**Background**

Builders of machine tools and robots need a servo motor for feed and joint axes. It bolts onto existing machines or an oil-filled gearbox, and runs from a servo drive in a cabinet. The maker builds electric motors. Dies and moulds must pay back within two years, and bench assembly allows no selecting or matching of parts.

**Goals**

- 12 Nm lasting at standstill, at least 6 Nm at 3,200 rpm, 43 Nm peak, 5,000 rpm at most.
- Detent torque without current below 0.3 Nm.
- 15,000 h of bearing life at 3,200 rpm with 1,000 N across the middle of the shaft end. Couplings are pushed on with up to 500 N.
- 6,000 motors a year, at a works cost below €380.

**Constraints**

- Flange 140 mm square; four 11 mm holes on a 165 mm circle; pilot 110 j6, 3.5 mm high.
- Shaft end 24 k6 by 50 mm, key 8 by 7 by 40 mm, M8 centre thread.
- At most 360 mm behind the mounting face and 110 mm above the shaft axis. Only the cable connection may leave the flange's 140 mm square.
- At most 16 kg.
- Drive: three-phase, DC link up to 750 V, 10 A rms lasting, 50 A peak amplitude. It reads common position sensors, winding temperature and a 5 V serial memory with the motor's data.
- Two screened cables, 12.2 and 8.8 mm across, arrive with plugs fitted and leave to the rear. A 50 N tug must not reach the plugs.
- IP65, in air up to 40 °C with dust and coolant. No fan: filters would clog.
- No holding brake; the axis has its own.

---

**What the axis asks for**

Three cases size the motor. Heat limits the 12 Nm at standstill. The 43 Nm peak loads key, rotor and frame. The 1,000 N acts 25 mm in front of the flange and loads shaft and front bearing. The drive's voltage and current then fix the winding.

An induction motor needs no magnets, but it heats its rotor, and without a fan that heat must cross the air gap or leave through shaft and bearings. I choose a synchronous motor with permanent magnets, whose losses arise mostly in the stator, against the housing.

**Where the cables go**

The connection needs 45.5 mm of height for sockets, bending leads and plugs. On the main body, whose top is 69 mm above the axis, it would reach 114.5 mm and break the 110 mm limit. Behind the motor, its 85 mm would bring the length to almost 400 mm. So the rear shield narrows to a 104 mm barrel round the feedback, and the box stands on that. Its top is 97.5 mm above the axis.

**A body that lets the flange bolts in**

A 138 mm square body would cover the flange bolts, which lie 58.3 mm from both centre lines. The housing is therefore a 140 mm round with flats, shoulders and four screw ribs. The nearest rib stays 11.9 mm from a bolt's axis.

The frame is aluminium. Housing, shields and cover weigh about 3.1 kg; in iron they would weigh 8.3 kg and take the motor past 16 kg. The cost aim decides the processes: the 6063 housing is sawn from an extrusion that already has its four screw holes, and the shields and cover are die-cast in A380. Machining is left to faces, seats, holes and threads.

Four M5 tie screws, 209 mm long, clamp the housing between the shields. M6 threads of the same proportions would need 13 mm of drilled depth in a 12 mm flange. Tightened to 3.5 kN each, the screws hold by friction 4 × 3,500 × 0.15 × 0.067 m = 140 Nm, against 43 Nm. When the motor is 100 K warmer, the aluminium stretches them to about 7.9 kN. Heads with 11.5 mm flanges keep the pressure below them to 100 MPa.

**Turns between two limits**

The stator has 24 slots and the rotor eight poles. Magnets 3.5 mm thick give about 0.86 T across the 1 mm between magnet and stator. Each phase has four coils of 17 turns, which yields 1.0 Nm per ampere of amplitude. So 12 Nm takes 8.5 A rms. With 14 turns it would take 10.3 A, more than the drive gives. At 5,000 rpm the induced line voltage peaks at about 605 V; with 22 turns it would pass 750 V.

A phase is about 26 m of 1.70 mm² copper, or 0.38 Ω hot. At its rated 9 A the winding gives off 3 × 81 × 0.38 = 92 W. Housing and barrel offer about 0.12 m², so a 60 K rise needs about 13 W/m²K. That is near the top of what still air and radiation give, and the machine's flange must help.

At 3,200 rpm the iron's loss counts for more than the copper's. The field alternates at 213 Hz, and at 1.5 T the stator's 3.8 kg would lose about 25 W/kg in common 0.5 mm sheets, or 95 W, which alone is more than those 92 W. I therefore take low-loss sheets 0.35 mm thick, of M235-35A. They cost more, but lose about 16 W/kg, or 61 W.

The 314 sheets are 126.22 mm across in a 126 mm bore. Of the 0.22 mm of interference, 100 K takes 0.144 and tolerances 0.04. The rest leaves about 1.5 MPa, which holds 1.5 × 43,500 mm² × 0.1 × 0.063 m = 410 Nm. No pins are needed.

**A rotor that does not cog**

Skewed stator slots would make winding harder, so I skew the magnets. Four sintered rings carry eight magnets each, every row 3.75° on from the last, a quarter of the slot pitch. Two ring types, each used either way up, give the four angles and save two press tools.

The magnets are glued in unmagnetised, and the finished rotor is magnetised whole. If all the glue fails at 5,000 rpm, the 0.63 kg of magnets pull the 0.4 mm aramid bandage with 1.14 kN over 44 mm², or 26 MPa, where aramid in epoxy bears over 1,000. A running gap of 0.6 mm remains. The shields' spigots have 0.04 mm of play and centre the rotor without matching.

**Shaft and bearings**

The C45 shaft is weakest at the rear end of its key. Taking only the 20 mm circle left beside the keyway, 20 Nm of bending and 43 Nm of torque give about 54 MPa combined. Tripled for the notch, that is 162 MPa; C45 bears about 250 in rotating bending. The key takes 3,580 N on 32 × 3 mm, or 37 MPa of some 100 allowed.

The bearings stand 212 mm apart. With the rotor's weight the front one carries about 1,250 N. A 6206, rated 19.5 kN, lasts (19.5 / 1.25)³ million turns, or about 20,000 h at 3,200 rpm; a slimmer 6006, rated 13.2 kN, would last about 6,000 h. The 6206 is fixed both ways by shoulders, a circlip and a retainer plate. The rear 6204 floats, because the frame grows more than the shaft, and a wave spring loads it with 130 N. An O-ring keeps its outer ring from creeping in the warm seat.

**Keeping oil and coolant out**

An FKM shaft seal faces its spring side outward, toward a gearbox's oil. At 5,000 rpm its lip runs at 7.9 m/s. O-rings of 2 mm cord, squeezed by a fifth, seal both shields and the cover. A flat gasket seals the lid.

**Feedback, leads and plugs**

An optical encoder would put a light source and fine optics beside a hot winding. A resolver has only windings and iron, so it sits behind the rear bearing. Three clamps let its stator be turned to zero. A small board behind it is for the motor's data; its memory chip isn't in the model yet.

Phase and thermistor leads pass the front port into the box, feedback leads the rear one. The bearing sleeve runs forward to 5 mm from the rotor and keeps leads off the shaft. A partition divides phases from signals.

The cables' plugs pass one window of 29 by 14.5 mm. A split rubber seal, a jaw and a slotted clamp then close round the cables. Lid, carrier, jaw and clamp are moulded in flame-retardant glass-filled nylon.

**Order of assembly and service**

1. The wound stator is impregnated, and the housing, heated to 170 °C, drops over it.
2. The banded and balanced rotor goes into the front shield, and a fixture guides both into the stator against the magnets' pull.
3. The power and thermistor sockets pass through the rear shield's port while it stands open. It closes, and the tie screws go in.
4. Shaft seal, resolver, board, carrier, cover and lid follow.

Cables are changed by removing clamp, jaw and seal, and then the lid. With the cover off, a key reaches the resolver's clamps through holes in the board.

**Check against the brief**

- 12 Nm at standstill: to be tested; cooling has little reserve until the ribs named next are added.
- 6 Nm at 3,200 rpm: not met by calculation, and to be tested. The sheets' 61 W and 21 W from the copper make 82 W. The front bearing adds about 9 W under its 1,250 N, and the shaft seal, at some 0.06 Nm of drag, about 20 W. That makes 111 W, against the 92 W that already need the flange's help, and leaves out the rear bearing, the bearings' own seals and the rotor's losses, which I haven't calculated. Shaft seal and front bearing sit beside the machine's flange, which may draw off much of their heat. The rear shield's barrel must therefore get cooling ribs, sized once those losses are known; the square leaves 18 mm beside it. Before release a heat run at that speed must show 6 Nm.
- 43 Nm peak: to be tested magnetically at 50 A. Key, shaft, frame joint and shrink fit carry it.
- 5,000 rpm: met for the bandage. The 605 V fits a 750 V link without load; under load, or on a lower link, it is to be tested. It is for short moves only.
- Detent torque: to be tested.
- Bearing life: met, about 20,000 h against 15,000 h; grease life is to be tested.
- 500 N push: met, 167 N at each retainer screw, preloaded to about 1,900 N.
- Flange, pilot and shaft end: met; 140 mm square, 11 mm holes on 165 mm, pilot 110 by 3.5 mm, end 24 by 50 mm.
- Length: met, 327 mm of 360, over the entry's screw heads. Height: met, 97.5 mm of 110. Body within the square: met.
- Mass: met, 14 kg of 16, calculated.
- Drive: met on lasting current, 8.5 A of 10; resolver and thermistor suit its inputs. Not yet met on memory: a 5 V serial chip must be added to the board.
- IP65 and the 50 N tug: to be tested.
- No fan, no brake: met; the shaft turns freely without current.
- Cost: not costed, nor is the payback of dies and moulds over two years, or 12,000 motors; both must be worked out before release. The extrusion, the castings and the reversible rings serve it.

Three weak spots stay open. The tie threads leave only 1.2 mm of metal under the mounting face; the screws reach 7.5 mm, so the 10.8 mm holes must become 1 mm shallower. A shield at the tight end of its fit must be pushed home. Drawing the leads through the port as the rear shield closes needs care, a guide against pinching, and an insulation test of every motor.

design.py (build123d, millimetres) builds the pieces and their assembly, and ends with product, the parts list, where each made piece names the folder of its shop programs. Its other words: bodies: what moves as one, the first standing still; joins: how the copies of a body hold; joints: a tree, each at 0 in the pose drawn; loose: taken away before the rest moves; cables: drawn only; order: each copy with the way it comes from, and how far; show: about six seconds of the product at work; stands: false if it is held, hung or bolted down; mounted: what a wall, door or bench holds; part_of: the larger machine; yearly: how many are made in a year; spec: the ratings, loads, sizes and flows of such a product; drives: what moves each axis; tools: tool points with their payload. Part 1 of 2:

FILE: design.py
"""Flange-mounted synchronous servo motor: 140 mm flange, 12 Nm, resolver, keyed shaft, no brake.

Round pieces are built about Z, which points to the rear of the motor, with Y up. A station is a distance behind the
mounting face. The pieces of the terminal box are built with Z up and Y to the rear, about the middle of the lid's joint.
"""
from functools import cache
from math import cos, radians, sin, sqrt, tan

from build123d import *


# Mounting face: IEC 60072 flange pattern, 165 bolt circle for M10, pilot 110 j6
FLANGE, FLANGE_T, FLANGE_R = 140, 12, 12
BOLT_CIRCLE, BOLT_HOLE = 165, 11
PILOT_D, PILOT_H = 110, 3.5
AXIS_HEIGHT = FLANGE / 2
STOCK = 0.5  # on the machined faces of castings
LEAD_IN = 0.5

# Front shield
RECESS_D, RECESS_FLOOR, RECESS_BLEND = 101, 7, 2
HUB_D, HUB_FACE = 59, 3
RIBS, RIB_T, RIB_TOP = 8, 3, 4
PIN_HOLE_D, PIN_HOLE_DEPTH, PIN_CIRCLE = 4.2, 4, 66
PIN_ANGLES = (122.5, 235, 347.5)
PAD_D, PAD_DEPTH, PAD_STATION, PAD_PITCH = 8, 0.3, 6.5, 90  # datum pads on one edge of the flange
WEB_BACK, WEB_BORE, FACE_WALL = 11, 49, 4.5
FLANGE_RIM, SEAT_RING = 3.5, (67.3, 70.5)  # the housing stands on the ring between these radii
BOLT_BOSS_R, TIE_BOSS_R, DOWEL_BOSS_R = 9, 6, 4.5
FRONT_SLEEVE_D, FRONT_RIB_END = 71, 18
RETAINER_CIRCLE, RETAINER_T, RETAINER_BORE, RETAINER_D, RETAINER_EAR = 75, 2.5, 55, 70, 6.2
RETAINER_NIP = 0.2  # the bearing stands this far out of its sleeve, so that the retainer clamps it

# Spigots and their O-rings
FRONT_SPIGOT_D, REAR_SPIGOT_D, COVER_SPIGOT_D = 127, 124, 98
SPIGOT_L, SPIGOT_WALL = 9, 4.7
SHIELD_PLAY, COVER_PLAY = 0.04, 0.1  # the shields' spigots centre the rotor in the stator
CORD, GROOVE_W, GROOVE_DEPTH, GROOVE_FROM = 2, 2.7, 1.6, 2.5  # the rings are squeezed by a fifth
MOUTH_FLARE, MOUTH_L = 0.7, 2  # a lead-in of 19 degrees, which begins 0.3 outside the ring

# Housing
BODY_D, BODY_FLATS, FLAT_W = 140, 138, 49
SHOULDER_X, SHOULDER_Y, SHOULDER_LEAN = 43.5, 62, 20
TIE_CIRCLE, TIE_ANGLE, TIE_RIB_R = 140, 35, 6.3
TIE_HOLE, TIE_GRIP, TIE_FLANGE_D = 6, 7.5, 11.5  # the screw's length in the front shield, and its head's flange
TIE_SEAT_D, TIE_SEAT_DEPTH = 14, 0.5  # spot faces, left bare of paint
BODY_END, PLATE_T, PLATE_EDGE_R = 214, 6, 0.8
REAR_JOINT = BODY_END - PLATE_T
HOUSING_L = REAR_JOINT - FLANGE_T
TIE_L = BODY_END - TIE_SEAT_DEPTH - FLANGE_T + TIE_GRIP
DOWEL_D, DOWEL_L, DOWEL_SEAT, DOWEL_AT = 3, 8, 5, (39, -56.5)
DOWEL_HOLE = 3.2  # in the shields, which the dowels only clock

# Rear shield, from its joint with the housing
BARREL_D, BARREL_L, BARREL_DRAFT = 104, 101, 0.6
LUG_W, LUG_H, LUG_R = 71, 97, 5
BRIDGE_END = 18  # the top flat runs on to the pedestal
PEDESTAL_BLEND = 3.5
BRIDGE_POCKET_W, BRIDGE_POCKETS = 44, (14.5, 11.5)  # their depths inside and outside the spigot
COVER_T, COVER_WALL, COVER_EDGE_R = 3, 2.5, 0.6
PRY_W, PRY_DEPTH = 10, 1.2  # two notches, by which a screwdriver lifts the cover
BARREL_BORE = 98.5
REAR_SLEEVE_D, REAR_SLEEVE_FROM, BULKHEAD, BULKHEAD_T, BULKHEAD_BORE = 58, 16, 35, 4.5, 36
GUARD_L, GUARD_BORE, GUARD_WALL = 34, 50.4, 2.5  # the bearing sleeve runs on to the rotor, and keeps the leads off the shaft
CREEP_RING_AT, CREEP_GROOVE_DEPTH = 25, 1.7  # an O-ring keeps the floating bearing from turning in its warm seat
RESOLVER_SEAT, RESOLVER_FACE, RESOLVER_SLEEVE_D, RESOLVER_STOP_D = 42, 56, 61, 46
POST_T, POST_REACH, POST_FACE_D, POST_CIRCLE = 6.5, 38.5, 84, 62
LUG_POCKET_D, LUG_POCKET_CIRCLE, LUG_SOLID = 10, 95, 15
CLAMP_START, SPACER_START = 60, 0  # degrees

# Terminal box
BOX_W, BOX_L, BOX_R = 52, 85, 3.6
BOX_STATION, BOX_JOINT = 264.5, 70  # its middle, and the height of its joint over the axis
BOX_SCREW_X, BOX_SCREW_Y = 22.4, 38.6
WELL_WALL, WELL_BOSS_R, WELL_FLOOR_D = 3.6, 5.6, 104
PORT_W, PORT_L, PORT_R, PORTS = 24, 13, 4.5, (-30.5, 13.5)  # for power and feedback; the leads pass with their connectors on
PORT_DEPTH = 24.5  # from the lid's joint
GROMMET_WALL, GROMMET_GROOVE, GROMMET_LIP = 1, 3.8, 1.2
CARRIER_POST_D, CARRIER_POST_X, CARRIER_POST_Y, CARRIER_LEVEL = 6, 17, (-25, 17), -3.5
EARTH_POST_D, EARTH_ROW, EARTH_PITCH, EARTH_LEVEL = 7.5, 31, 11, -10  # three posts: earth, and the screen of each cable
LUG_L, LUG_T, LOCK_WASHER_T = 11.5, 0.8, 0.9
LID_RIM, LID_H, LID_WALL, LID_DRAFT, LID_EDGE_R = 10, 27.5, 2.5, 1.5, 2.5
RIM_LAP, RIM_EDGE_R, SKIRT_LAP, SKIRT_H = 0.4, 0.7, 0.7, 6.5  # the rim's lower band stands a little proud
DOME_W, DOME_FRONT, DOME_NOSE_W, DOME_CHAMFER = 50.6, -40.5, 27, 9
NOTCH_FROM, NOTCH_X = 26.5, 17.5
ENTRY_FROM, ENTRY_TO, ENTRY_FLOOR = 42.5, 57, 4.5
ENTRY_AXIS, ENTRY_SCREW_X, ENTRY_PLATE_T = 16, 20.3, 3
ENTRIES = [(7, 13), (-8.5, 10)]  # place and mouth for the power cable and the feedback cable
JAW_W, JAW_TOP = 27.5, -3  # the clamp's lower jaw; its top lies under the cables' axes
CABLE_D, CABLE_BITE = (12.2, 8.8), 0.6  # screened servo cables
CHAMBER_W, CHAMBER_H, CHAMBER_R, CHAMBER_L, CHAMBER_LEDGE = 32, 17.5, 6, 14.5, 1.5  # the plugs pass inside the ledge
COLLAR_L, COLLAR_PLAY = 2, 0.1
SEAL_T, SEAL_RIB, SEAL_OVER, SEAL_RELIEF, MEMBRANE_T = 13, 2.4, 0.25, 0.7, 0.8
GASKET_T, GASKET_GAP, GASKET_INSET, GASKET_BITE = 2, 1.55, 1.1, 3.2  # it lies in a rebate of the lid
CARRIER_W, CARRIER_ENDS, CARRIER_T, CARRIER_CORNER, CARRIER_RIM, PARTITION_X = 43.6, (-37.5, 23), 2, 9.5, 1.8, -2.6
SOCKET_H, SOCKET_TAIL = 8, 3  # over and under the carrier
# Sockets: place, turn and size. Each lies in line with its cable, well in from the entry
POWER_SOCKET, SIGNAL_SOCKET, SENSOR_SOCKET = ((8, -6), 0, (16, 12)), ((-8.5, 10), 90, (16, 8)), ((-8.5, -12), 90, (8, 5))
POWER_PITCH = (7.5, 5.8)

# Rating plate
PLATE_L, PLATE_H, PLATE_R, PLATE_STATION, PLATE_SHEET = 77, 39, 2, 58.5, 0.5
LABEL_L, LABEL_H, LABEL_DROP, LABEL_SHEET = 74, 30, 2, 0.2

# Shaft end: DIN 748 24 k6 x 50, key DIN 6885 A 8 x 7 x 40, centre hole DIN 332 M8
END_D, END_L = 24, 50
KEY_W, KEY_H, KEY_L, KEY_DEPTH = 8, 7, 40, 4
KEY_ANGLE, KEY_FIT = 215, 0.02  # the keyways are P9
CAP_WALL, CAP_MOUTH, CAP_TIP, CAP_R = 1.2, -3, -55, 6

# Bearings and shaft seal: bore, outside, width
FRONT_BEARING, REAR_BEARING = (30, 62, 16), (20, 47, 14)  # 6206 and 6204
SHAFT_SEAL = (30, 52, 7)  # DIN 3760
FRONT_BEARING_AT, REAR_BEARING_AT = 13, 226  # stations
CIRCLIP_T, CIRCLIP_GROOVE_D, CIRCLIP_GROOVE_W = 1.5, 28.6, 1.6  # DIN 471 for a 30 shaft
SHIM_T, FLOAT_PLAY = 1, 0.03  # the rear bearing slides in a G7 seat
JOURNAL_FIT = 0.01  # k5

# Active parts
STACK_AT, SHEETS, SHEET_T = 54, 314, 0.35  # thin sheets, for the iron's loss at 213 Hz
STACK_L = SHEETS * SHEET_T
STATOR_D, STATOR_BORE = 126, 88
# Warming by 100 K takes 0.144 off the shrink fit and the tolerances 0.04; the rest still holds 400 Nm. Cold, the housing bears 90 MPa.
SHRINK_FIT = 0.22
SLOTS, TOOTH_W, SLOT_MOUTH, SLOT_LIP, SLOT_TOP, SLOT_FLOOR = 24, 5.8, 2.5, 44.8, 45.6, 55.6  # the last three from the axis
SLOT_PITCH, COIL_SPAN = 360 / SLOTS, 3
LINER_T, LINER_OVER, WEDGE_T, WEDGE_LEG = 0.25, 3, 0.35, 3.5
LOW_HEAD, HIGH_HEAD = (3.5, 14.5), (16, 25)  # the two tiers of winding heads, from the stack's end
HEAD_BORE, HEAD_PARTING, HEAD_D, BAND_T = 93.5, 56, 122, 0.3
POLES, MAGNET_RINGS, MAGNET_ARC, MAGNET_T = 8, 4, 38, 3.5
MAGNET_L, SKEW_STEP = STACK_L / MAGNET_RINGS, SLOT_PITCH / MAGNET_RINGS
CORE_D, CORE_BORE, CORE_HOLE_D, CORE_HOLE_CIRCLE = 79, 34.2, 13.5, 55
CORE_RIB_H, MAGNET_PLAY = 1.2, 0.3  # ribs between the magnets, and a magnet's play between them in degrees
ROTOR_D = CORE_D + 2 * MAGNET_T
BANDAGE_T, RING_T, RING_BORE, RING_FIT = 0.4, 5, 34, 0.06
COLLAR_D, NECK_D, TONGUE_DEPTH = 38, 26, 3

# Feedback: frameless resolver of size 21, and the memory board
RESOLVER_D, RESOLVER_BORE, RESOLVER_L, RESOLVER_FLANGE, RESOLVER_NECK_D, RESOLVER_ROTOR_D = 52.4, 17, 26, 17, 46, 31
RESOLVER_AT = REAR_JOINT + RESOLVER_SEAT
SHAFT_TAIL = RESOLVER_AT + RESOLVER_L - 0.5
TAIL_KEY_W, TAIL_KEY_L, TAIL_KEY_DEPTH, TAIL_KEY_AT = 3, 12, 1.8, RESOLVER_AT + RESOLVER_L / 2  # key DIN 6885 A 3 x 3 x 12
CLAMP_D, CLAMP_FOOT_D, CLAMP_T, CLAMP_NIP, CLAMP_KEYHOLE = 14, 9, 3, 0.15, 4
TAIL_WASHER_T = 4
SPACER_L, BOARD_D, BOARD_T, BOARD_EYE, BOARD_FLAT = 20, 84, 1.6, 12, 36  # the feedback lead passes over the flat
BOARD_AT = REAR_JOINT + RESOLVER_FACE + SPACER_L
LEAD_HOLE_AT, LEAD_HOLE_D = (17, 0), 15  # the resolver's plug passes
RESOLVER_SOCKET_AT, FEEDBACK_SOCKET_AT = (17, -19.3), (0, 17)

PITCH = {3: 0.5, 4: 0.7, 5: 0.8, 6: 1, 8: 1.25}  # ISO 261 coarse threads
CLEARANCE = {3: 3.4, 4: 4.5, 5: 5.5}  # ISO 273 medium
UP, DOWN = (Align.CENTER, Align.CENTER, Align.MIN), (Align.CENTER, Align.CENTER, Align.MAX)


def polar(r, angle):
    return r * cos(radians(angle)), r * sin(radians(angle))


def four(x, y):
    return [(x, y), (-x, y), (-x, -y), (x, -y)]


def three(circle, start):
    return [polar(circle / 2, start + 120 * k) for k in range(3)]


def lean(height, degrees):
    return height * tan(radians(degrees))


TIES = four(*polar(TIE_CIRCLE / 2, TIE_ANGLE))
BOLTS = four(*polar(BOLT_CIRCLE / 2, 45))
COVER_SCREWS = four(LUG_W / 2 - LUG_R, LUG_H / 2 - LUG_R)
BOX_SCREWS = four(BOX_SCREW_X, BOX_SCREW_Y)
CARRIER_POSTS = [(side * CARRIER_POST_X, y) for y in CARRIER_POST_Y for side in (1, -1)]
EARTH_POSTS = [(k * EARTH_PITCH, EARTH_ROW) for k in (1, 0, -1)]
RETAINER_SCREWS = three(RETAINER_CIRCLE, 90)
CLAMP_SCREWS, SPACERS = three(POST_CIRCLE, CLAMP_START), three(POST_CIRCLE, SPACER_START)
FRONT_SLEEVE_END = FRONT_BEARING_AT + FRONT_BEARING[2] - RETAINER_NIP
BOX_PLANE = Plane((0, BOX_JOINT, BOX_STATION - REAR_JOINT), x_dir=(-1, 0, 0), z_dir=(0, 1, 0))  # in the rear shield

# Tapped holes: thread, depth of the thread, depth of the drilled hole
TIE_TAP, RETAINER_TAP, COVER_TAP, POST_TAP = (5, 9.6, 10.8), (4, 9, 11), (4, 10.5, 12.5), (3, 7, 8.5)
BOX_TAP, CARRIER_TAP, EARTH_TAP = (4, 11.5, 13.5), (3, 7, 8.5), (4, 8.5, 10)
END_TAP, TAIL_TAP = (8, 19, 24), (6, 13.5, 16.5)


def outline(points, plane=Plane.XY):
    """A face through points (u, v); a third number rounds that corner."""
    with BuildSketch(plane) as sketch:
        corners = [p[:2] for p in points]
        turn = sum(a[0] * b[1] - b[0] * a[1] for a, b in zip(corners, corners[1:] + corners[:1]))
        Polygon(*(corners if turn > 0 else corners[::-1]), align=None)
        for u, v, radius in (p for p in points if len(p) == 3):
            fillet(sketch.vertices().sort_by_distance((u, v, 0))[0], radius)
    return sketch.sketch


def section(points):
    """Half the section of a round piece, through points (radius, z)."""
    return outline(points, Plane.XZ)


def mirrored(half):
    """The points of an outline that is symmetric about its Y axis."""
    return half + [(-p[0], *p[1:]) for p in half[::-1]]


def across(half):
    """The points of an outline that is symmetric about its X axis."""
    return half + [(p[0], -p[1], *p[2:]) for p in half[::-1]]


def sector(inner, outer, half_angle=None):
    """A ring, or the part of it that lies within half_angle of X."""
    with BuildSketch() as face:
        Circle(outer)
        if inner:
            Circle(inner, mode=Mode.SUBTRACT)
        if half_angle:
            add(outline([(0, 0), polar(2 * outer, -half_angle), polar(2 * outer, half_angle)]), mode=Mode.INTERSECT)
    return face.sketch


def ring(bore, outside, thickness):
    with BuildPart() as plain:
        Cylinder(outside / 2, thickness, align=UP)
        Hole(bore / 2)
    return plain.part


@cache
def tapped(d, thread, depth):
    """A blind tapped hole that runs down from z = 0, drilled flat."""
    core = (d - PITCH[d]) / 2
    with BuildPart() as hole:
        revolve(section([(0, 0), (d / 2, 0), (d / 2, -thread), (core, -thread), (core, -depth), (0, -depth)]), Axis.Z)
    return hole.part


def spigot(d, root, way, play):
    """The finished contour of a spigot with its O-ring groove, from its shoulder to its end."""
    r = (d - play) / 2
    floor, near, far = d / 2 - GROOVE_DEPTH, GROOVE_FROM, GROOVE_FROM + GROOVE_W
    steps = [(r, 0), (r, near), (floor, near), (floor, far), (r, far), (r, SPIGOT_L - LEAD_IN), (r - LEAD_IN, SPIGOT_L)]
    return [(radius, root + way * z) for radius, z in steps]


# ---------------------------------------------------------------- frame
def flange_pockets():
    """What is cored out of the flange from behind: a groove round the spigot, and the corners outside the housing's seat."""
    with BuildSketch() as pockets:
        RectangleRounded(FLANGE - 2 * FLANGE_RIM, FLANGE - 2 * FLANGE_RIM, FLANGE_R - FLANGE_RIM)
        Circle(SEAT_RING[1], mode=Mode.SUBTRACT)
        with Locations(*BOLTS):
            Circle(BOLT_BOSS_R, mode=Mode.SUBTRACT)
        add(sector(FRONT_SPIGOT_D / 2 + STOCK + 0.3, SEAT_RING[0]))
        with Locations(*TIES):
            Circle(TIE_BOSS_R, mode=Mode.SUBTRACT)
        with Locations(DOWEL_AT):
            Circle(DOWEL_BOSS_R, mode=Mode.SUBTRACT)
        fillet(pockets.vertices(), 0.8)
    with BuildPart() as cores:
        extrude(pockets.sketch, FLANGE_T - FACE_WALL, taper=3)
    return Pos(0, 0, FLANGE_T + STOCK) * mirror(cores.part, Plane.XY, mode=Mode.PRIVATE)


@cache
def front_shield_casting():
    """Die-cast, and parted at the flange's rear face."""
    face, back, end = -STOCK, FLANGE_T + STOCK, FRONT_SLEEVE_END + STOCK
    pilot, recess, hub, sleeve = PILOT_D / 2 + STOCK, RECESS_D / 2, HUB_D / 2, FRONT_SLEEVE_D / 2
    seal, bearing, web = SHAFT_SEAL[1] / 2 - STOCK, FRONT_BEARING[1] / 2 - STOCK, WEB_BORE / 2 - STOCK
    seal_floor, shoulder = HUB_FACE + SHAFT_SEAL[2] - STOCK, FRONT_BEARING_AT + STOCK
    outer, inner, tip = FRONT_SPIGOT_D / 2 + STOCK, FRONT_SPIGOT_D / 2 - SPIGOT_WALL, back + SPIGOT_L
    pockets = flange_pockets()
    with BuildPart() as shield:
        with BuildSketch(Plane.XY.offset(back)):
            RectangleRounded(FLANGE, FLANGE, FLANGE_R)
        extrude(amount=face - back, taper=1)
        Cylinder(outer - 1, 2 * FLANGE, mode=Mode.SUBTRACT)
        # pilot, seal seat, bearing sleeve, web and spigot
        revolve(section([
            (outer, face), (pilot + 0.2, face), (pilot, face - PILOT_H), (seal + 0.1, face - PILOT_H), (seal + 0.1, HUB_FACE - STOCK), (seal - 0.3, seal_floor), (web, seal_floor),
            (web - 0.3, back), (web - 0.2, shoulder), (bearing - 0.5, shoulder), (bearing + 0.2, end), (sleeve, end), (sleeve + 0.8, WEB_BACK, 1.5),
            (recess + 3, WEB_BACK, 1.5), (recess + 3.4, FACE_WALL, 1.5), (inner - 0.7, FACE_WALL, 1.5), (inner, tip), (outer - 0.1, tip), (outer + 0.2, back), (outer, back)]), Axis.Z)
        # ribs behind the web, and bosses for the retainer's screws
        with BuildSketch(Plane.XY.offset(FRONT_RIB_END)):
            with PolarLocations((sleeve + inner) / 2, 6, 30):
                Rectangle(inner - sleeve + 2, RIB_T - 0.4)
        extrude(amount=FACE_WALL - 1 - FRONT_RIB_END, taper=-2.5)
        with Locations(*[(x, y, WEB_BACK - 1) for x, y in RETAINER_SCREWS]):
            Cone(4.8, 4.2, end - WEB_BACK + 1, align=UP)
        # the recess with its hub and ribs
        revolve(section([
            (0, face - PILOT_H), (recess + 0.1, face - PILOT_H), (recess - 0.7, RECESS_FLOOR, RECESS_BLEND), (hub + 0.3, RECESS_FLOOR, 0.8), (hub, HUB_FACE - STOCK), (0, HUB_FACE - STOCK)]), Axis.Z, mode=Mode.SUBTRACT)
        with BuildSketch(Plane.XY.offset(RIB_TOP)):
            with PolarLocations((hub + recess) / 2, RIBS):
                Rectangle(recess - hub + 2, RIB_T - 0.4)
        extrude(amount=RECESS_FLOOR - RIB_TOP + 1, taper=-5)
        # cored pockets and holes
        add(pockets, mode=Mode.SUBTRACT)
        with Locations(*[(x, y, face) for x, y in BOLTS]):
            Cone(BOLT_HOLE / 2 - 0.4, BOLT_HOLE / 2 - 1, back - face, align=UP, mode=Mode.SUBTRACT)
        with Locations(*[(x, y, back) for x, y in TIES], *[(x, y, end) for x, y in RETAINER_SCREWS]):
            Cone(1.1, 1.5, 8, align=DOWN, mode=Mode.SUBTRACT)
        with Locations(*[(*polar(PIN_CIRCLE / 2, a), RECESS_FLOOR - 1) for a in PIN_ANGLES]):
            Cone(PIN_HOLE_D / 2 + 0.1, PIN_HOLE_D / 2 - 0.4, PIN_HOLE_DEPTH + 1, align=UP, mode=Mode.SUBTRACT)
    return shield.part


def make_front_shield():
    pilot, seal, bearing, web = PILOT_D / 2, SHAFT_SEAL[1] / 2, FRONT_BEARING[1] / 2, WEB_BORE / 2
    seal_floor, inner = HUB_FACE + SHAFT_SEAL[2], FRONT_SPIGOT_D / 2 - SPIGOT_WALL - 1
    with BuildPart() as shield:
        add(front_shield_casting())
        # mounting face and pilot
        revolve(section([(FLANGE, 0), (pilot, 0), (pilot, LEAD_IN - PILOT_H), (pilot - LEAD_IN, -PILOT_H), (HUB_D / 2, -PILOT_H), (HUB_D / 2, -10), (FLANGE, -10)]), Axis.Z, mode=Mode.SUBTRACT)
        # hub face, seal seat, bearing seat and the retainer's face
        revolve(section([
            (0, 0), (HUB_D / 2 + 1, 0), (HUB_D / 2 + 1, HUB_FACE), (seal + LEAD_IN, HUB_FACE), (seal, HUB_FACE + LEAD_IN), (seal, seal_floor), (web, seal_floor),
            (web, FRONT_BEARING_AT), (bearing, FRONT_BEARING_AT), (bearing, FRONT_SLEEVE_END - LEAD_IN), (bearing + LEAD_IN, FRONT_SLEEVE_END),
            (inner, FRONT_SLEEVE_END), (inner, 40), (0, 40)]), Axis.Z, mode=Mode.SUBTRACT)
        # joint face and spigot
        revolve(section([(FLANGE, FLANGE_T), *spigot(FRONT_SPIGOT_D, FLANGE_T, 1, SHIELD_PLAY), (inner, FLANGE_T + SPIGOT_L), (inner, 25), (FLANGE, 25)]), Axis.Z, mode=Mode.SUBTRACT)
        with Locations(*BOLTS):
            Hole(BOLT_HOLE / 2)
        with Locations(*[(x, y, FLANGE_T) for x, y in TIES]):
            add(tapped(*TIE_TAP), mode=Mode.SUBTRACT)
        with Locations(*[(x, y, FRONT_SLEEVE_END) for x, y in RETAINER_SCREWS]):
            add(tapped(*RETAINER_TAP), mode=Mode.SUBTRACT)
        with Locations((*DOWEL_AT, FLANGE_T)):
            Cylinder(DOWEL_HOLE / 2, DOWEL_L / 2 + 0.5, align=DOWN, mode=Mode.SUBTRACT)
        with BuildSketch(Plane.YZ.offset(FLANGE / 2 - PAD_DEPTH)):
            with Locations((PAD_PITCH / 2, PAD_STATION), (-PAD_PITCH / 2, PAD_STATION)):
                Circle(PAD_D / 2)
        extrude(amount=1, mode=Mode.SUBTRACT)
    return shield.part


@cache
def body_outline():
    """A round with four flats, four shoulders and four ribs for the tie screws."""
    half, r, foot = BODY_FLATS / 2, BODY_D / 2, 14
    with BuildSketch() as body:
        Circle(r)
        Rectangle(BODY_FLATS, BODY_FLATS, mode=Mode.INTERSECT)
        with PolarLocations(0, 4):
            add(outline(mirrored([(FLAT_W / 2 + lean(foot, 10), half - foot), (FLAT_W / 2, half, 1)])))
        with PolarLocations(0, 2):
            add(outline(mirrored([(SHOULDER_X + lean(foot, SHOULDER_LEAN), SHOULDER_Y - foot), (SHOULDER_X, SHOULDER_Y, 1.5)])))
        with Locations(*TIES):
            Circle(TIE_RIB_R)
        roots = [v for v in body.vertices() if abs(Vector(v).length - r) < 0.01 and max(abs(v.X), abs(v.Y)) < half - 1]
        fillet(roots, 1.5)
    return body.sketch


def housing_bore():
    """Front register, stator seat with its shoulder, and rear register, from the front end."""
    front, seat, rear = FRONT_SPIGOT_D / 2, STATOR_D / 2, REAR_SPIGOT_D / 2
    start, stop = STACK_AT - FLANGE_T, STACK_AT + STACK_L - FLANGE_T
    return [(front + MOUTH_FLARE, 0), (front, MOUTH_L), (front, start - 4), (seat, start - 2), (seat, stop), (rear, stop), (rear, HOUSING_L - MOUTH_L), (rear + MOUTH_FLARE, HOUSING_L)]


def make_housing():
    with BuildPart() as housing:
        extrude(body_outline(), HOUSING_L)
        revolve(section([(0, 0), *housing_bore(), (0, HOUSING_L)]), Axis.Z, mode=Mode.SUBTRACT)
        with Locations(*TIES):
            Hole(TIE_HOLE / 2)
        with Locations((*DOWEL_AT, 0), (*DOWEL_AT, HOUSING_L)):
            Cylinder(DOWEL_D / 2, 2 * DOWEL_SEAT, mode=Mode.SUBTRACT)
    return housing.part


@cache
def barrel_outline():
    """The barrel with its four lugs, at its rear end."""
    with BuildSketch() as barrel:
        Circle(BARREL_D / 2)
        RectangleRounded(LUG_W, LUG_H, LUG_R)
        fillet([v for v in barrel.vertices() if abs(Vector(v).length - BARREL_D / 2) < 0.01 and abs(v.Y) > 1], 3)
    return barrel.sketch


def scalloped(inset, boss, radius):
    """The box's outline, less inset, with a bite round each of its screws."""
    with BuildSketch() as shape:
        Rectangle(BOX_W - 2 * inset, BOX_L - 2 * inset)
        with Locations(*BOX_SCREWS):
            Circle(boss, mode=Mode.SUBTRACT)
        fillet(shape.vertices(), radius)
    return shape.sketch


@cache
def box_well():
    """The room in the pedestal, with the posts that stand in it."""
    with BuildPart() as well:
        extrude(BOX_PLANE.offset(STOCK) * scalloped(WELL_WALL, WELL_BOSS_R, 1.5), -30, taper=1.3)
        Cylinder(WELL_FLOOR_D / 2, BARREL_L, align=UP, mode=Mode.SUBTRACT)
        # the carrier's posts are tied to the side walls
        with BuildSketch(BOX_PLANE.offset(CARRIER_LEVEL - 1)):
            with Locations(*[(x + CARRIER_POST_D / 2 * x / abs(x), y) for x, y in CARRIER_POSTS]):
                SlotOverall(2 * CARRIER_POST_D + 0.4, CARRIER_POST_D + 0.4)
        extrude(amount=-20, taper=-1.5, mode=Mode.SUBTRACT)
        with Locations(*[BOX_PLANE * Pos(x, y, CARRIER_LEVEL + STOCK) for x, y in CARRIER_POSTS]):
            Cone(CARRIER_POST_D / 2 + 0.1, CARRIER_POST_D / 2, 2, align=DOWN, mode=Mode.SUBTRACT)
        with Locations(*[BOX_PLANE * Pos(x, y, EARTH_LEVEL + STOCK) for x, y in EARTH_POSTS]):
            Cone(EARTH_POST_D / 2 + 0.7, EARTH_POST_D / 2, 12, align=DOWN, mode=Mode.SUBTRACT)
    return well.part


def bridge_pockets():
    """The bridge to the pedestal is cored from the joint face, on both sides of the spigot."""
    spigot_r, top = REAR_SPIGOT_D / 2, BODY_FLATS / 2 - 2.8
    rims = [(BARREL_BORE / 2 - 4, spigot_r - SPIGOT_WALL - 0.5), (spigot_r + STOCK + 0.4, BODY_D)]
    with BuildPart() as pockets:
        for (inner, outer), depth in zip(rims, BRIDGE_POCKETS):
            draft = lean(depth, 1.5)
            with BuildPart() as pocket:
                revolve(section([(inner, -STOCK), (outer, -STOCK), (outer - draft, depth), (inner + draft, depth)]), Axis.Z)
                with BuildSketch(Plane.XY.offset(-STOCK)):
                    RectangleRounded(BRIDGE_POCKET_W, top, 2, align=(Align.CENTER, Align.MIN))
                extrude(amount=depth + STOCK, taper=1.5, mode=Mode.INTERSECT)
    return pockets.part


@cache
def front_room():
    """The room in front of the bulkhead, in which the bearing sleeve stands."""
    bore, eye = BARREL_BORE / 2, BULKHEAD_BORE / 2
    pockets = bridge_pockets()
    with BuildPart() as room:
        revolve(section([(0, -STOCK), (bore, -STOCK), (bore - 1.1, BULKHEAD, 2), (eye + 0.27, BULKHEAD), (eye, BULKHEAD + BULKHEAD_T), (0, BULKHEAD + BULKHEAD_T)]), Axis.Z)
        # the lugs are hollow up to the cover's threads
        with BuildSketch(Plane.XY.offset(BARREL_L - LUG_SOLID)):
            with Locations(*[Vector(screw).normalized() * LUG_POCKET_CIRCLE / 2 for screw in COVER_SCREWS]):
                Circle(LUG_POCKET_D / 2)
        extrude(amount=LUG_SOLID - BARREL_L - STOCK, taper=-0.8)
        add(pockets)
    return room.part


def pedestal_blend(side, station, sunk=0):
    """The section of the blend from the pedestal's side to the lug."""
    x, y, reach = BOX_W / 2 + 0.1 - sunk, LUG_H / 2 + lean(BARREL_L - station, BARREL_DRAFT) - 0.05, PEDESTAL_BLEND + 0.1
    corners = [(x - 2, y - 1), (x + reach, y - 1), (x + reach, y), (x, y, PEDESTAL_BLEND), (x - 0.1, y + reach), (x - 2, y + reach)]
    return outline([(side * p[0], *p[1:]) for p in corners], Plane.XY.offset(station))


@cache
def rear_shield_casting():
    """Die-cast, and parted at the plate's front face; a slide forms the pedestal."""
    face, end = -STOCK, BARREL_L + STOCK
    outer, inner, tip = REAR_SPIGOT_D / 2 + STOCK, REAR_SPIGOT_D / 2 - SPIGOT_WALL, face - SPIGOT_L
    mouth, cup, resolver, back = COVER_SPIGOT_D / 2 - STOCK, RESOLVER_SLEEVE_D / 2, RESOLVER_D / 2 - STOCK, BULKHEAD + BULKHEAD_T
    sleeve, guard, bearing, eye = REAR_SLEEVE_D / 2, GUARD_BORE / 2, REAR_BEARING[1] / 2 - STOCK, BULKHEAD_BORE / 2
    corner = BOX_PLANE.origin.Z + BOX_L / 2 - BOX_R
    with BuildPart() as shield:
        # plate, barrel, pedestal, bridge and spigot
        loft([Pos(0, 0, face) * body_outline(), Pos(0, 0, PLATE_T) * scale(body_outline(), 0.997, about=(0, 0, 0), mode=Mode.PRIVATE)], ruled=True)
        fillet(shield.edges().group_by(Axis.Z)[-1], PLATE_EDGE_R)
        extrude(Pos(0, 0, end) * barrel_outline(), 1 - end, taper=-BARREL_DRAFT)
        with BuildSketch(BOX_PLANE.offset(STOCK)):
            RectangleRounded(BOX_W - 0.4, BOX_L - 0.4, BOX_R)
        extrude(amount=-27, taper=-1)
        extrude(outline(mirrored([(FLAT_W / 2 + 1, BOX_JOINT - 26), (FLAT_W / 2 - 0.1, 0.997 * BODY_FLATS / 2, 1)]), Plane.XY.offset(PLATE_T - 1)), BRIDGE_END - PLATE_T + 1)
        for side in (1, -1):
            loft([pedestal_blend(side, PLATE_T - 1), pedestal_blend(side, corner - 1), pedestal_blend(side, corner + 2.5, PEDESTAL_BLEND)], ruled=True)
        revolve(section([(inner - 0.3, face), (inner, tip), (outer - 0.1, tip), (outer + 0.2, face)]), Axis.Z)
        revolve(section([(BARREL_D / 2 - 4, PLATE_T), (TIE_CIRCLE / 2 - 5, PLATE_T), (BARREL_D / 2 - 4, PLATE_T + 0.6)]), Axis.Z)  # draft for the slide
        add(front_room(), mode=Mode.SUBTRACT)
        # the bearing sleeve and its guard
        revolve(section([
            (eye + 0.3, BULKHEAD - STOCK), (bearing - 0.5, BULKHEAD - STOCK), (bearing + 0.2, REAR_SLEEVE_FROM), (guard - 0.9, REAR_SLEEVE_FROM - 3), (guard, -GUARD_L, 1),
            (guard + GUARD_WALL, -GUARD_L, 1), (sleeve, BULKHEAD, 2), (sleeve + 4, BULKHEAD), (sleeve + 4, BULKHEAD + 1), (eye + 0.21, BULKHEAD + 1)]), Axis.Z)
        # the room behind the bulkhead, with the resolver's cup
        revolve(section([
            (0, back), (RESOLVER_STOP_D / 2 - 0.3, back), (RESOLVER_STOP_D / 2, RESOLVER_SEAT + STOCK), (resolver - 0.5, RESOLVER_SEAT + STOCK),
            (resolver + 0.1, RESOLVER_FACE + STOCK), (cup, RESOLVER_FACE + STOCK), (cup + 0.8, back, 2), (mouth - 1.2, back, 2), (mouth + 0.2, end), (0, end)]), Axis.Z, mode=Mode.SUBTRACT)
        # six short ribs carry the resolver's clamps and the board's spacers
        with BuildSketch(Plane.XY.offset(RESOLVER_FACE + STOCK)):
            with PolarLocations((cup - 3 + POST_REACH) / 2, 6):
                RectangleRounded(POST_REACH - cup + 3, POST_T, 1.5)
        extrude(amount=back - RESOLVER_FACE - 1, taper=-2.3)
        add(box_well(), mode=Mode.SUBTRACT)
        with Locations(*[(x, y, face) for x, y in TIES]):
            Cone(CLEARANCE[5] / 2 - 0.7, CLEARANCE[5] / 2 - 0.3, PLATE_T + STOCK, align=UP, mode=Mode.SUBTRACT)
    return shield.part


def make_rear_shield():
    inner, bearing, resolver, mouth = REAR_SPIGOT_D / 2 - SPIGOT_WALL - 1, (REAR_BEARING[1] + FLOAT_PLAY) / 2, RESOLVER_D / 2, COVER_SPIGOT_D / 2
    with BuildPart() as shield:
        add(rear_shield_casting())
        # joint face and spigot
        revolve(section([(FLANGE, 0), *spigot(REAR_SPIGOT_D, 0, -1, SHIELD_PLAY), (inner, -SPIGOT_L), (inner, -12), (FLANGE, -12)]), Axis.Z, mode=Mode.SUBTRACT)
        # bearing seat, with the groove for its O-ring
        with Locations((0, 0, BULKHEAD)):
            Cylinder(bearing, BULKHEAD, align=DOWN, mode=Mode.SUBTRACT)
        with Locations((0, 0, CREEP_RING_AT)):
            Cylinder(REAR_BEARING[1] / 2 + CREEP_GROOVE_DEPTH, GROOVE_W, mode=Mode.SUBTRACT)
        # resolver seat, the ribs' faces, the cover's register and the end face
        revolve(section([
            (0, RESOLVER_SEAT), (resolver, RESOLVER_SEAT), (resolver, RESOLVER_FACE - LEAD_IN), (resolver + LEAD_IN, RESOLVER_FACE), (POST_FACE_D / 2, RESOLVER_FACE),
            (POST_FACE_D / 2, BARREL_L - SPIGOT_L - 1), (mouth, BARREL_L - SPIGOT_L - 1), (mouth, BARREL_L - MOUTH_L), (mouth + MOUTH_FLARE, BARREL_L), (FLANGE, BARREL_L),
            (FLANGE, BARREL_L + 5), (0, BARREL_L + 5)]), Axis.Z, mode=Mode.SUBTRACT)
        with Locations(*TIES):
            Cylinder(CLEARANCE[5] / 2, 3 * PLATE_T, mode=Mode.SUBTRACT)
        with Locations(*[(x, y, PLATE_T - TIE_SEAT_DEPTH) for x, y in TIES]):
            Cylinder(TIE_SEAT_D / 2, 2, align=UP, mode=Mode.SUBTRACT)
        with Locations((*DOWEL_AT, 0)):
            Cylinder(DOWEL_HOLE / 2, DOWEL_L / 2 + 0.5, align=UP, mode=Mode.SUBTRACT)
        with Locations(*[(x, y, BARREL_L) for x, y in COVER_SCREWS]):
            add(tapped(*COVER_TAP), mode=Mode.SUBTRACT)
        with Locations(*[(x, y, RESOLVER_FACE) for x, y in CLAMP_SCREWS + SPACERS]):
            add(tapped(*POST_TAP), mode=Mode.SUBTRACT)
        # the lid's joint, the two lead ports and the posts
        with Locations(BOX_PLANE):
            Box(BOX_W + 4, BOX_L + 4, 2, align=UP, mode=Mode.SUBTRACT)
            with Locations(*BOX_SCREWS):
                add(tapped(*BOX_TAP), mode=Mode.SUBTRACT)
            for posts, level, tap in ((CARRIER_POSTS, CARRIER_LEVEL, CARRIER_TAP), (EARTH_POSTS, EARTH_LEVEL, EARTH_TAP)):
                with Locations(*[(x, y, level) for x, y in posts]):
                    Cylinder(EARTH_POST_D / 2 + 1, 1, align=UP, mode=Mode.SUBTRACT)
                    add(tapped(*tap), mode=Mode.SUBTRACT)
        with BuildSketch(BOX_PLANE):
            with Locations(*[(0, y) for y in PORTS]):
                RectangleRounded(PORT_W, PORT_L, PORT_R)
        extrude(amount=-PORT_DEPTH, mode=Mode.SUBTRACT)
    return shield.part


def pry_notches():
    with BuildPart() as notches:
        with BuildSketch(Plane.XY.offset(-STOCK)):
            with PolarLocations(COVER_SPIGOT_D / 2 + 1 + PRY_W / 4, 2, 90):
                RectangleRounded(PRY_W / 2, PRY_W, 1)
        extrude(amount=PRY_DEPTH + STOCK, taper=5)
    return notches.part


@cache
def rear_cover_casting():
    """Die-cast, and parted at its joint face."""
    outer, inner, tip = COVER_SPIGOT_D / 2 + STOCK, COVER_SPIGOT_D / 2 - SPIGOT_WALL + 1, -STOCK - SPIGOT_L
    notches = pry_notches()
    with BuildPart() as cover:
        extrude(Pos(0, 0, -STOCK) * barrel_outline(), COVER_T + STOCK, taper=3)
        fillet(cover.edges().group_by(Axis.Z)[-1], COVER_EDGE_R)
        add(notches, mode=Mode.SUBTRACT)
        revolve(section([(0, -STOCK), (outer + 0.2, -STOCK), (outer - 0.1, tip), (0, tip)]), Axis.Z)
        revolve(section([(0, tip), (inner, tip), (inner - 0.5, COVER_T - COVER_WALL, 1.5), (0, COVER_T - COVER_WALL)]), Axis.Z, mode=Mode.SUBTRACT)
    return cover.part


def make_rear_cover():
    inner = COVER_SPIGOT_D / 2 - SPIGOT_WALL
    with BuildPart() as cover:
        add(rear_cover_casting())
        revolve(section([(FLANGE, 0), *spigot(COVER_SPIGOT_D, 0, -1, COVER_PLAY), (inner, -SPIGOT_L), (inner, -12), (FLANGE, -12)]), Axis.Z, mode=Mode.SUBTRACT)
        with Locations(*COVER_SCREWS):
            Hole(CLEARANCE[4] / 2)
    return cover.part


def make_rating_plate():
    with BuildPart() as plate:
        with BuildSketch():
            RectangleRounded(PLATE_L, PLATE_H, PLATE_R)
        extrude(amount=PLATE_SHEET)
    return plate.part


def make_label():
    with BuildPart() as label:
        with BuildSketch():
            RectangleRounded(LABEL_L, LABEL_H, PLATE_R)
        extrude(amount=LABEL_SHEET)
    return label.part


# ---------------------------------------------------------------- terminal box
ENTRY_PLANE = Plane((0, ENTRY_TO, ENTRY_AXIS), x_dir=(-1, 0, 0), z_dir=(0, 1, 0))  # the lid's rear face, seen from behind
ENTRY_HOLES = [(-x, mouth, cable) for (x, mouth), cable in zip(ENTRIES, CABLE_D)]
ENTRY_SCREWS = [(ENTRY_SCREW_X, 0), (-ENTRY_SCREW_X, 0)]


def gasket_window():
    return scalloped(WELL_WALL, WELL_BOSS_R - 0.2, 1)


def gasket_outline(grow=0):
    """It passes inside the lid's screws."""
    inset, bite = GASKET_INSET - grow, GASKET_BITE - grow
    with BuildSketch() as shape:
        Rectangle(BOX_W - 2 * inset, BOX_L - 2 * inset)
        with Locations(*four(BOX_W / 2, BOX_L / 2)):
            RectangleRounded(BOX_W - 2 * (BOX_SCREW_X - bite), BOX_L - 2 * (BOX_SCREW_Y - bite), bite, mode=Mode.SUBTRACT)
    return shape.sketch


@cache
def lid_room():
    side, front, nose, waist = DOME_W / 2 - LID_WALL, DOME_FRONT + LID_WALL, DOME_NOSE_W / 2 - 1, NOTCH_X - LID_WALL
    half = [(nose, front, 2), (side, DOME_FRONT + DOME_CHAMFER + 1.5, 2), (side, NOTCH_FROM - 3.5, 2), (waist, NOTCH_FROM + 1.5, 4), (waist, BOX_L / 2 - 3.6, 1.5)]
    with BuildPart() as room:
        extrude(outline(mirrored(half)), LID_H - LID_WALL, taper=LID_DRAFT * 0.7)
        fillet(room.edges().group_by(Axis.Z)[-1], 0.8)
        extrude(gasket_window(), LID_RIM - LID_WALL, taper=1)
        extrude(gasket_outline(0.15), GASKET_GAP, taper=2)
    return room.part


def chamber_outline(grow=0):
    with BuildSketch() as shape:
        RectangleRounded(CHAMBER_W + 2 * grow, CHAMBER_H + 2 * grow, CHAMBER_R + grow)
    return shape.sketch


@cache
def entry_room():
    """Seal chamber, one window for both cables and their plugs, screw holes, and the pockets that keep the walls even."""
    with BuildPart() as room:
        extrude(ENTRY_PLANE * chamber_outline(), -CHAMBER_L, taper=0.6)
        extrude(ENTRY_PLANE.offset(-CHAMBER_L) * chamber_outline(-CHAMBER_LEDGE), -6, taper=1)
        with Locations(ENTRY_PLANE):
            with Locations(*ENTRY_SCREWS):
                Cone(1.12, 1.25, 11, align=DOWN)
            with Locations(*four(ENTRY_SCREW_X - 0.5, 6.8)):
                Cone(2, 2.2, 12.5, align=DOWN)
    return room.part


def make_box_lid():
    side, front = DOME_W / 2, DOME_FRONT
    half = [(DOME_NOSE_W / 2, front, 3.5), (side, front + DOME_CHAMFER, 3.5), (side, NOTCH_FROM, 3.5), (NOTCH_X, NOTCH_FROM + 6, 4),
            (NOTCH_X, ENTRY_FROM + 0.3, 3), (side + 0.6, ENTRY_FROM + 0.3, 3.2), (side + 0.6, ENTRY_TO + 5)]
    with BuildPart() as rim:
        with BuildSketch():
            RectangleRounded(BOX_W + 2 * RIM_LAP, BOX_L + 2 * RIM_LAP, BOX_R + RIM_LAP)
        extrude(amount=LID_RIM, taper=1)
        fillet(rim.edges().group_by(Axis.Z)[-1], RIM_EDGE_R)
        with BuildSketch():
            RectangleRounded(BOX_W + 2 * SKIRT_LAP, BOX_L + 2 * SKIRT_LAP, BOX_R + SKIRT_LAP)
        extrude(amount=SKIRT_H, taper=1)
    with BuildPart() as lid:
        # dome and cable entry
        extrude(outline(mirrored(half), Plane.XY.offset(ENTRY_FLOOR)), LID_H - ENTRY_FLOOR, taper=LID_DRAFT)
        fillet(lid.edges().group_by(Axis.Z)[-1].filter_by(lambda e: e.center().Y < ENTRY_TO + 1), LID_EDGE_R)
        split(bisect_by=ENTRY_PLANE, keep=Keep.BOTTOM)
        # the rim seats on the pedestal, and so limits the gasket's squeeze
        add(rim.part)
        with Locations(*BOX_SCREWS):
            Cone(CLEARANCE[4] / 2 - 0.1, CLEARANCE[4] / 2 + 0.05, LID_RIM, align=UP, mode=Mode.SUBTRACT)
        add(lid_room(), mode=Mode.SUBTRACT)
        add(entry_room(), mode=Mode.SUBTRACT)
    return lid.part


@cache
def clamp_blank():
    """Clamp and jaw as one: a plate with a collar that enters the seal's chamber; Z points away from the lid."""
    low, high, side = ENTRY_FLOOR - ENTRY_AXIS, LID_H - ENTRY_AXIS, DOME_W / 2 + 0.4
    with BuildPart() as blank:
        extrude(outline(mirrored([(side, low, 2), (side - lean(high - low, LID_DRAFT), high, LID_EDGE_R)])), ENTRY_PLATE_T, taper=3)
        fillet(blank.edges().group_by(Axis.Z)[-1], 1)
        extrude(chamber_outline(-COLLAR_PLAY), -COLLAR_L, taper=2)
        chamfer(blank.edges().group_by(Axis.Z)[0], 0.4)
    return blank.part


@cache
def cable_ways(drop):
    """Narrowest at the plate's inner face, where they bite the cables' jackets; drop draws them out downward."""
    with BuildPart() as ways:
        for x, mouth, cable in ENTRY_HOLES:
            for z, d in ((ENTRY_PLATE_T, mouth), (-COLLAR_L, cable)):
                for level, width in ((0, cable - CABLE_BITE), (z, d)):
                    with BuildSketch(Plane.XY.offset(level)):
                        with Locations((x, -drop / 2)):
                            SlotCenterToCenter(drop, width, rotation=90) if drop else Circle(width / 2)
                loft(ruled=True)
    return ways.part


@cache
def jaw_room(grow):
    """What lies under the split: the plate's middle, and the collar's whole width, which the clamp's legs hold in."""
    below = (Align.CENTER, Align.MAX)
    with BuildPart() as room:
        for width, depth in ((JAW_W + 2 * grow, 2 * ENTRY_PLATE_T), (DOME_W, -2 * COLLAR_L)):
            with BuildSketch():
                with Locations((0, JAW_TOP + grow)):
                    Rectangle(width, LID_H, align=below)
            extrude(amount=depth)
    return room.part


def make_cable_clamp():
    """Open downward, so that it drops over cables that have their plugs on."""
    with BuildPart() as clamp:
        add(clamp_blank())
        add(jaw_room(0.05), mode=Mode.SUBTRACT)
        add(cable_ways(-2 * JAW_TOP), mode=Mode.SUBTRACT)
        with Locations(*ENTRY_SCREWS):
            Hole(CLEARANCE[3] / 2)
    return clamp.part


def make_clamp_jaw():
    """Closes the clamp from below; the chamber's wall wedges its collar against the cables."""
    with BuildPart() as jaw:
        add(clamp_blank())
        add(jaw_room(0), mode=Mode.INTERSECT)
        add(cable_ways(0), mode=Mode.SUBTRACT)
    return jaw.part


def make_cable_seal():
    """One of two like halves. A rib at each end seals on the chamber and on the cables, and the relief between the ribs takes the
    rubber that they displace. A membrane shuts each bore until it is torn out."""
    end, waist = SEAL_T / 2, SEAL_T / 2 - SEAL_RIB
    with BuildPart() as seal:
        extrude(chamber_outline(-SEAL_RELIEF), end, both=True)
        for way in (1, -1):
            extrude(Pos(0, 0, way * waist) * chamber_outline(SEAL_OVER), way * SEAL_RIB)
            for x, _, cable in ENTRY_HOLES:
                tight, wide = (cable - CABLE_BITE) / 2, cable / 2 + SEAL_RELIEF
                steps = [(0, MEMBRANE_T / 2), (wide, MEMBRANE_T / 2), (wide, waist - 1), (tight, waist), (tight, end), (0, end)]
                revolve(Pos(x, 0) * section([(r, way * z) for r, z in steps]), Axis((x, 0, 0), (0, 0, 1)), mode=Mode.SUBTRACT)
        split(bisect_by=Plane.ZX)
    return seal.part


def make_lid_gasket():
    with BuildPart() as gasket:
        extrude(gasket_outline(), GASKET_T)
        extrude(gasket_window(), GASKET_T, mode=Mode.SUBTRACT)
    return gasket.part


def carrier_outline(inset):
    """Its front corners clear the bosses of the lid's screws; behind it the earth posts stay in reach."""
    side, front, rear, corner = CARRIER_W / 2 - inset, CARRIER_ENDS[0] + inset, CARRIER_ENDS[1] - inset, CARRIER_CORNER - inset / 2
    radius = 2.5 - inset
    return outline(mirrored([(side - corner, front, radius), (side, front + corner, radius), (side, rear, radius)]))

def make_connector_carrier():
    with BuildPart() as carrier:
        extrude(carrier_outline(0), CARRIER_T + 3, taper=1)
        extrude(Pos(0, 0, CARRIER_T) * carrier_outline(CARRIER_RIM), 3, taper=-1, mode=Mode.SUBTRACT)
        # a partition between the phases and the low-voltage sockets
        with BuildSketch(Plane.XY.offset(CARRIER_T)):
            with Locations((PARTITION_X, sum(CARRIER_ENDS) / 2)):
                Rectangle(1.6, CARRIER_ENDS[1] - CARRIER_ENDS[0] - 1.5)
        extrude(amount=SOCKET_H, taper=1)
        with BuildSketch():
            for place, turn, (w, h) in (POWER_SOCKET, SIGNAL_SOCKET, SENSOR_SOCKET):
                with Locations(place):
                    RectangleRounded(w + 0.2, h + 0.2, 0.4, rotation=turn)
            with Locations(*CARRIER_POSTS):
                Circle(CLEARANCE[3] / 2)
        extrude(amount=CARRIER_T, mode=Mode.SUBTRACT)
    return carrier.part


def panel_socket(size, columns, rows, pitch, pin, cells=False):
    """A keyed socket that is crimped to its leads and snaps into the carrier from below; z = 0 is the carrier's top face."""
    w, h = size
    with BuildPart() as socket:
        with BuildSketch(Plane.XY.offset(-CARRIER_T - SOCKET_TAIL)):
            RectangleRounded(w, h, 0.5)
        extrude(amount=CARRIER_T + SOCKET_TAIL + SOCKET_H)
        with Locations((0, 0, -CARRIER_T)):
            Box(w + 4, 0.6 * h, 1.2, align=DOWN)
        # two sprung wings with barbs, drawn solid
        for side in (1, -1):
            wing = [(w / 2 - 0.9, 0), (w / 2 + 0.6, 0), (w / 2, 3), (w / 2 - 0.9, 3)]
            extrude(outline([(side * x, z) for x, z in wing], Plane.XZ), 1.5, both=True)
        Box(w - 2, h - 2, SOCKET_H, align=UP, mode=Mode.SUBTRACT)
        with GridLocations(*pitch, columns, rows):
            Cylinder(pin / 2, SOCKET_H - 2, align=UP)
        with Locations((2 - w / 2, h / 2 - 1.3)):
            Box(1, 0.8, SOCKET_H, align=UP)
        if cells:
            Box(w - 2, 1, SOCKET_H, align=UP)
            Box(1, h - 2, SOCKET_H, align=UP)
    return socket.part


def make_power_socket():
    """Each contact stands in a cell of its own."""
    return panel_socket(POWER_SOCKET[2], 2, 2, POWER_PITCH, 1.6, cells=True)


def make_signal_socket():
    return panel_socket(SIGNAL_SOCKET[2], 5, 2, (2.5, 2.5), 0.7)


def make_sensor_socket():
    return panel_socket(SENSOR_SOCKET[2], 2, 1, (2.5, 2.5), 0.7)


def make_grommet():
    """A strip that is pushed onto the port's edge once the leads are through; z = 0 lies on the floor of the pedestal's well."""
    floor = WELL_FLOOR_D / 2
    wall = Pos(0, PORT_L, -floor) * Rot(90, 0, 0) * ring(2 * (floor - GROMMET_GROOVE), 2 * floor, 2 * PORT_L)
    lips = Pos(0, PORT_L, -floor) * Rot(90, 0, 0) * ring(2 * (floor - GROMMET_GROOVE - GROMMET_LIP), 2 * (floor + GROMMET_LIP), 2 * PORT_L)

    def port(grow):
        with BuildSketch() as shape:
            RectangleRounded(PORT_W + 2 * grow, PORT_L + 2 * grow, PORT_R + grow)
        return shape.sketch

    with BuildPart() as grommet:
        extrude(port(GROMMET_LIP), 10, both=True)
        add(wall, mode=Mode.SUBTRACT)
        extrude(port(0), 10, both=True)
        add(lips, mode=Mode.INTERSECT)
        extrude(port(-GROMMET_WALL), 10, both=True, mode=Mode.SUBTRACT)
    return grommet.part


def make_earth_lug():
    with BuildPart() as lug:
        with BuildSketch():
            Circle(4)
            with Locations((0, 5)):
                Rectangle(4, 10)
            Circle(2.15, mode=Mode.SUBTRACT)
        extrude(amount=LUG_T)
        with BuildSketch(Plane.XZ.offset(-LUG_L)):
            with Locations((0, 1.8)):
                Circle(1.8)
        extrude(amount=5)
    return lug.part


# ---------------------------------------------------------------- stator
def slot_half(u, inset=0):
    """Half the slot's width at u from the axis; the teeth have parallel flanks."""
    return lean(u, SLOT_PITCH / 2) - (TOOTH_W / 2 + inset) / cos(radians(SLOT_PITCH / 2))


def slot_points():
    return across([(STATOR_BORE / 2 - 1, SLOT_MOUTH / 2), (SLOT_LIP, SLOT_MOUTH / 2, 0.3), (SLOT_TOP, slot_half(SLOT_TOP), 0.3), (SLOT_FLOOR, slot_half(SLOT_FLOOR), 1.2)])


STACKING_NOTCHES, NOTCH_R = three(STATOR_D, 90), 1.5  # for the stacking pins


def make_stator_lamination():
    with BuildPart() as lamination:
        with BuildSketch():
            Circle((STATOR_D + SHRINK_FIT) / 2)
            Circle(STATOR_BORE / 2, mode=Mode.SUBTRACT)
            with PolarLocations(0, SLOTS, SLOT_PITCH / 2):
                add(outline(slot_points()), mode=Mode.SUBTRACT)
            with Locations(*STACKING_NOTCHES):
                Circle(NOTCH_R, mode=Mode.SUBTRACT)
        extrude(amount=SHEET_T)
    return lamination.part


WEDGE_AT = SLOT_TOP + 0.2  # where the slot's flanks meet the tooth tips


def slot_fill(inset, top):
    """The slot behind top, less inset on the flanks and the floor."""
    floor = SLOT_FLOOR - inset
    return outline(across([(top, slot_half(top, inset)), (floor, slot_half(floor, inset), 1.2 - inset)]))


def wedge_outline():
    """A channel whose legs lap the liner from inside."""
    crown, tip, inside = WEDGE_AT + WEDGE_T, WEDGE_AT + WEDGE_LEG, LINER_T + WEDGE_T
    return outline(across([(WEDGE_AT, slot_half(WEDGE_AT, LINER_T)), (tip, slot_half(tip, LINER_T)), (tip, slot_half(tip, inside)), (crown, slot_half(crown, inside))]))


def make_slot_liner():
    with BuildPart() as liner:
        extrude(slot_fill(0, WEDGE_AT), STACK_L / 2 + LINER_OVER, both=True)
        extrude(slot_fill(LINER_T, WEDGE_AT), STACK_L, both=True, mode=Mode.SUBTRACT)
    return liner.part


def make_slot_wedge():
    with BuildPart() as wedge:
        extrude(wedge_outline(), STACK_L / 2 + LINER_OVER, both=True)
    return wedge.part


COIL_HALF, HEAD_SWELL = COIL_SPAN * SLOT_PITCH / 2, 5.3  # degrees


def coil(head, tier, edge):
    """Two bundles in their slots, joined by a head at each end."""
    near, far = (STACK_L / 2 + z for z in tier)
    with BuildSketch() as bundle:
        add(slot_fill(LINER_T, WEDGE_AT))
        add(wedge_outline(), mode=Mode.SUBTRACT)
    with BuildSketch() as leg:
        add(bundle.sketch)
        add(slot_fill(0, HEAD_BORE / 2 + 0.8), mode=Mode.INTERSECT)
    with BuildPart() as winding:
        extrude(Pos(0, 0, near) * head, far - near)
        extrude(Pos(0, 0, -far) * head, far - near)
        fillet(winding.edges().filter_by(Plane.XY), edge)
        for angle in (COIL_HALF, -COIL_HALF):
            extrude(Rot(0, 0, angle) * bundle.sketch, STACK_L / 2 + LINER_OVER, both=True)
            extrude(Rot(0, 0, angle) * leg.sketch, (near + far) / 2, both=True)
    return winding.part


@cache
def low_head():
    """First tier: its heads are bent out over the yoke, so that the second tier can pass."""
    with BuildSketch() as head:
        add(sector(HEAD_BORE / 2, HEAD_D / 2, COIL_HALF + HEAD_SWELL))
        add(sector(0, HEAD_PARTING, COIL_HALF - HEAD_SWELL), mode=Mode.SUBTRACT)
        corners = [v for v in head.vertices() if abs(v.Y) > 1]
        fillet([v for v in corners if Vector(v).length > HEAD_PARTING + 1], 7)
        fillet([v for v in corners if Vector(v).length < HEAD_PARTING + 1], 2.4)
    return head.sketch


@cache
def high_head():
    with BuildSketch() as head:
        add(sector(HEAD_BORE / 2, HEAD_PARTING + 0.5, COIL_HALF + HEAD_SWELL))
        fillet([v for v in head.vertices() if abs(v.Y) > 1], 3.2)
    return head.sketch


def make_low_coil():
    return coil(low_head(), LOW_HEAD, 2)


def make_high_coil():
    return coil(high_head(), HIGH_HEAD, 2.8)


def head_cap(head, tier):
    """Paper folded over the end and all sides of one head; z = 0 is the stack's end."""
    near, far = tier
    with BuildSketch() as wrapped:
        add(head)
        offset(amount=LINER_T)
    with BuildPart() as cap:
        extrude(Pos(0, 0, near) * wrapped.sketch, far - near + LINER_T)
        extrude(head, far, mode=Mode.SUBTRACT)
    return cap.part


def make_phase_barrier():
    """Parts a head of the first tier from its neighbours, and from the two heads that cross it."""
    return head_cap(low_head(), LOW_HEAD)


def make_high_barrier():
    """Parts a head of the second tier from its neighbours, the bearing retainer and the thermistor."""
    return head_cap(high_head(), HIGH_HEAD)


def make_head_band():
    """Insulates a winding head from the housing."""
    return ring(HEAD_D + 2 * LINER_T, HEAD_D + 2 * (LINER_T + BAND_T), HIGH_HEAD[1])


def make_thermistor():
    with BuildPart() as sensor:
        Box(3.5, 10, 2.5, align=UP)
        fillet(sensor.edges().filter_by(Axis.Z), 1.5)
    return sensor.part


def make_star_sleeve():
    with BuildPart() as sleeve:
        Box(4, 12, 4, align=UP)
        fillet(sleeve.edges().filter_by(Axis.Y), 1.4)
    return sleeve.part


# ---------------------------------------------------------------- rotor
RING_SEAT = (STACK_AT - RING_T, STACK_AT + STACK_L + RING_T + 1)
CIRCLIP_GROOVE = (FRONT_BEARING_AT - CIRCLIP_GROOVE_W, FRONT_BEARING_AT)
TONGUE_WAY = (STACK_AT, STACK_AT + STACK_L + 2 * RING_T)  # the centres of its ends; it runs out at the rear
KEY_AT = -END_L / 2
KEYWAYS = [(END_D / 2 - KEY_DEPTH, KEY_AT, KEY_L, KEY_W), (RESOLVER_BORE / 2 - TAIL_KEY_DEPTH, TAIL_KEY_AT, TAIL_KEY_L, TAIL_KEY_W)]


def shaft_steps():
    """From the front: diameter, the stations at which it begins and ends, and whether it is ground."""
    seats = [(END_D + JOURNAL_FIT, True), (FRONT_BEARING[0] + JOURNAL_FIT, True), (COLLAR_D, False), (RING_BORE + RING_FIT, True), (NECK_D, False),
             (REAR_BEARING[0] + JOURNAL_FIT, True), (RESOLVER_BORE - 0.02, True)]
    stations = [-END_L, 0, FRONT_BEARING_AT + FRONT_BEARING[2], *RING_SEAT, REAR_BEARING_AT, RESOLVER_AT, SHAFT_TAIL]
    return [(d, start, end, ground) for (d, ground), start, end in zip(seats, stations, stations[1:])]


def shaft_contour(stock=0):
    """Radius and station of every corner, with a 30 degree lead-in on each step; stock is what the grinder takes."""
    points = []
    for d, start, end, ground in shaft_steps():
        r, low = d / 2 + stock * ground, d / 2 - LEAD_IN
        lead = lean(r - low, 60)
        points += [(low, start), (r, start + lead)] if start < RING_SEAT[0] else [(r, start)]
        points += [(r, end - lead), (low, end)] if end >= RING_SEAT[0] else [(r, end)]
    return points
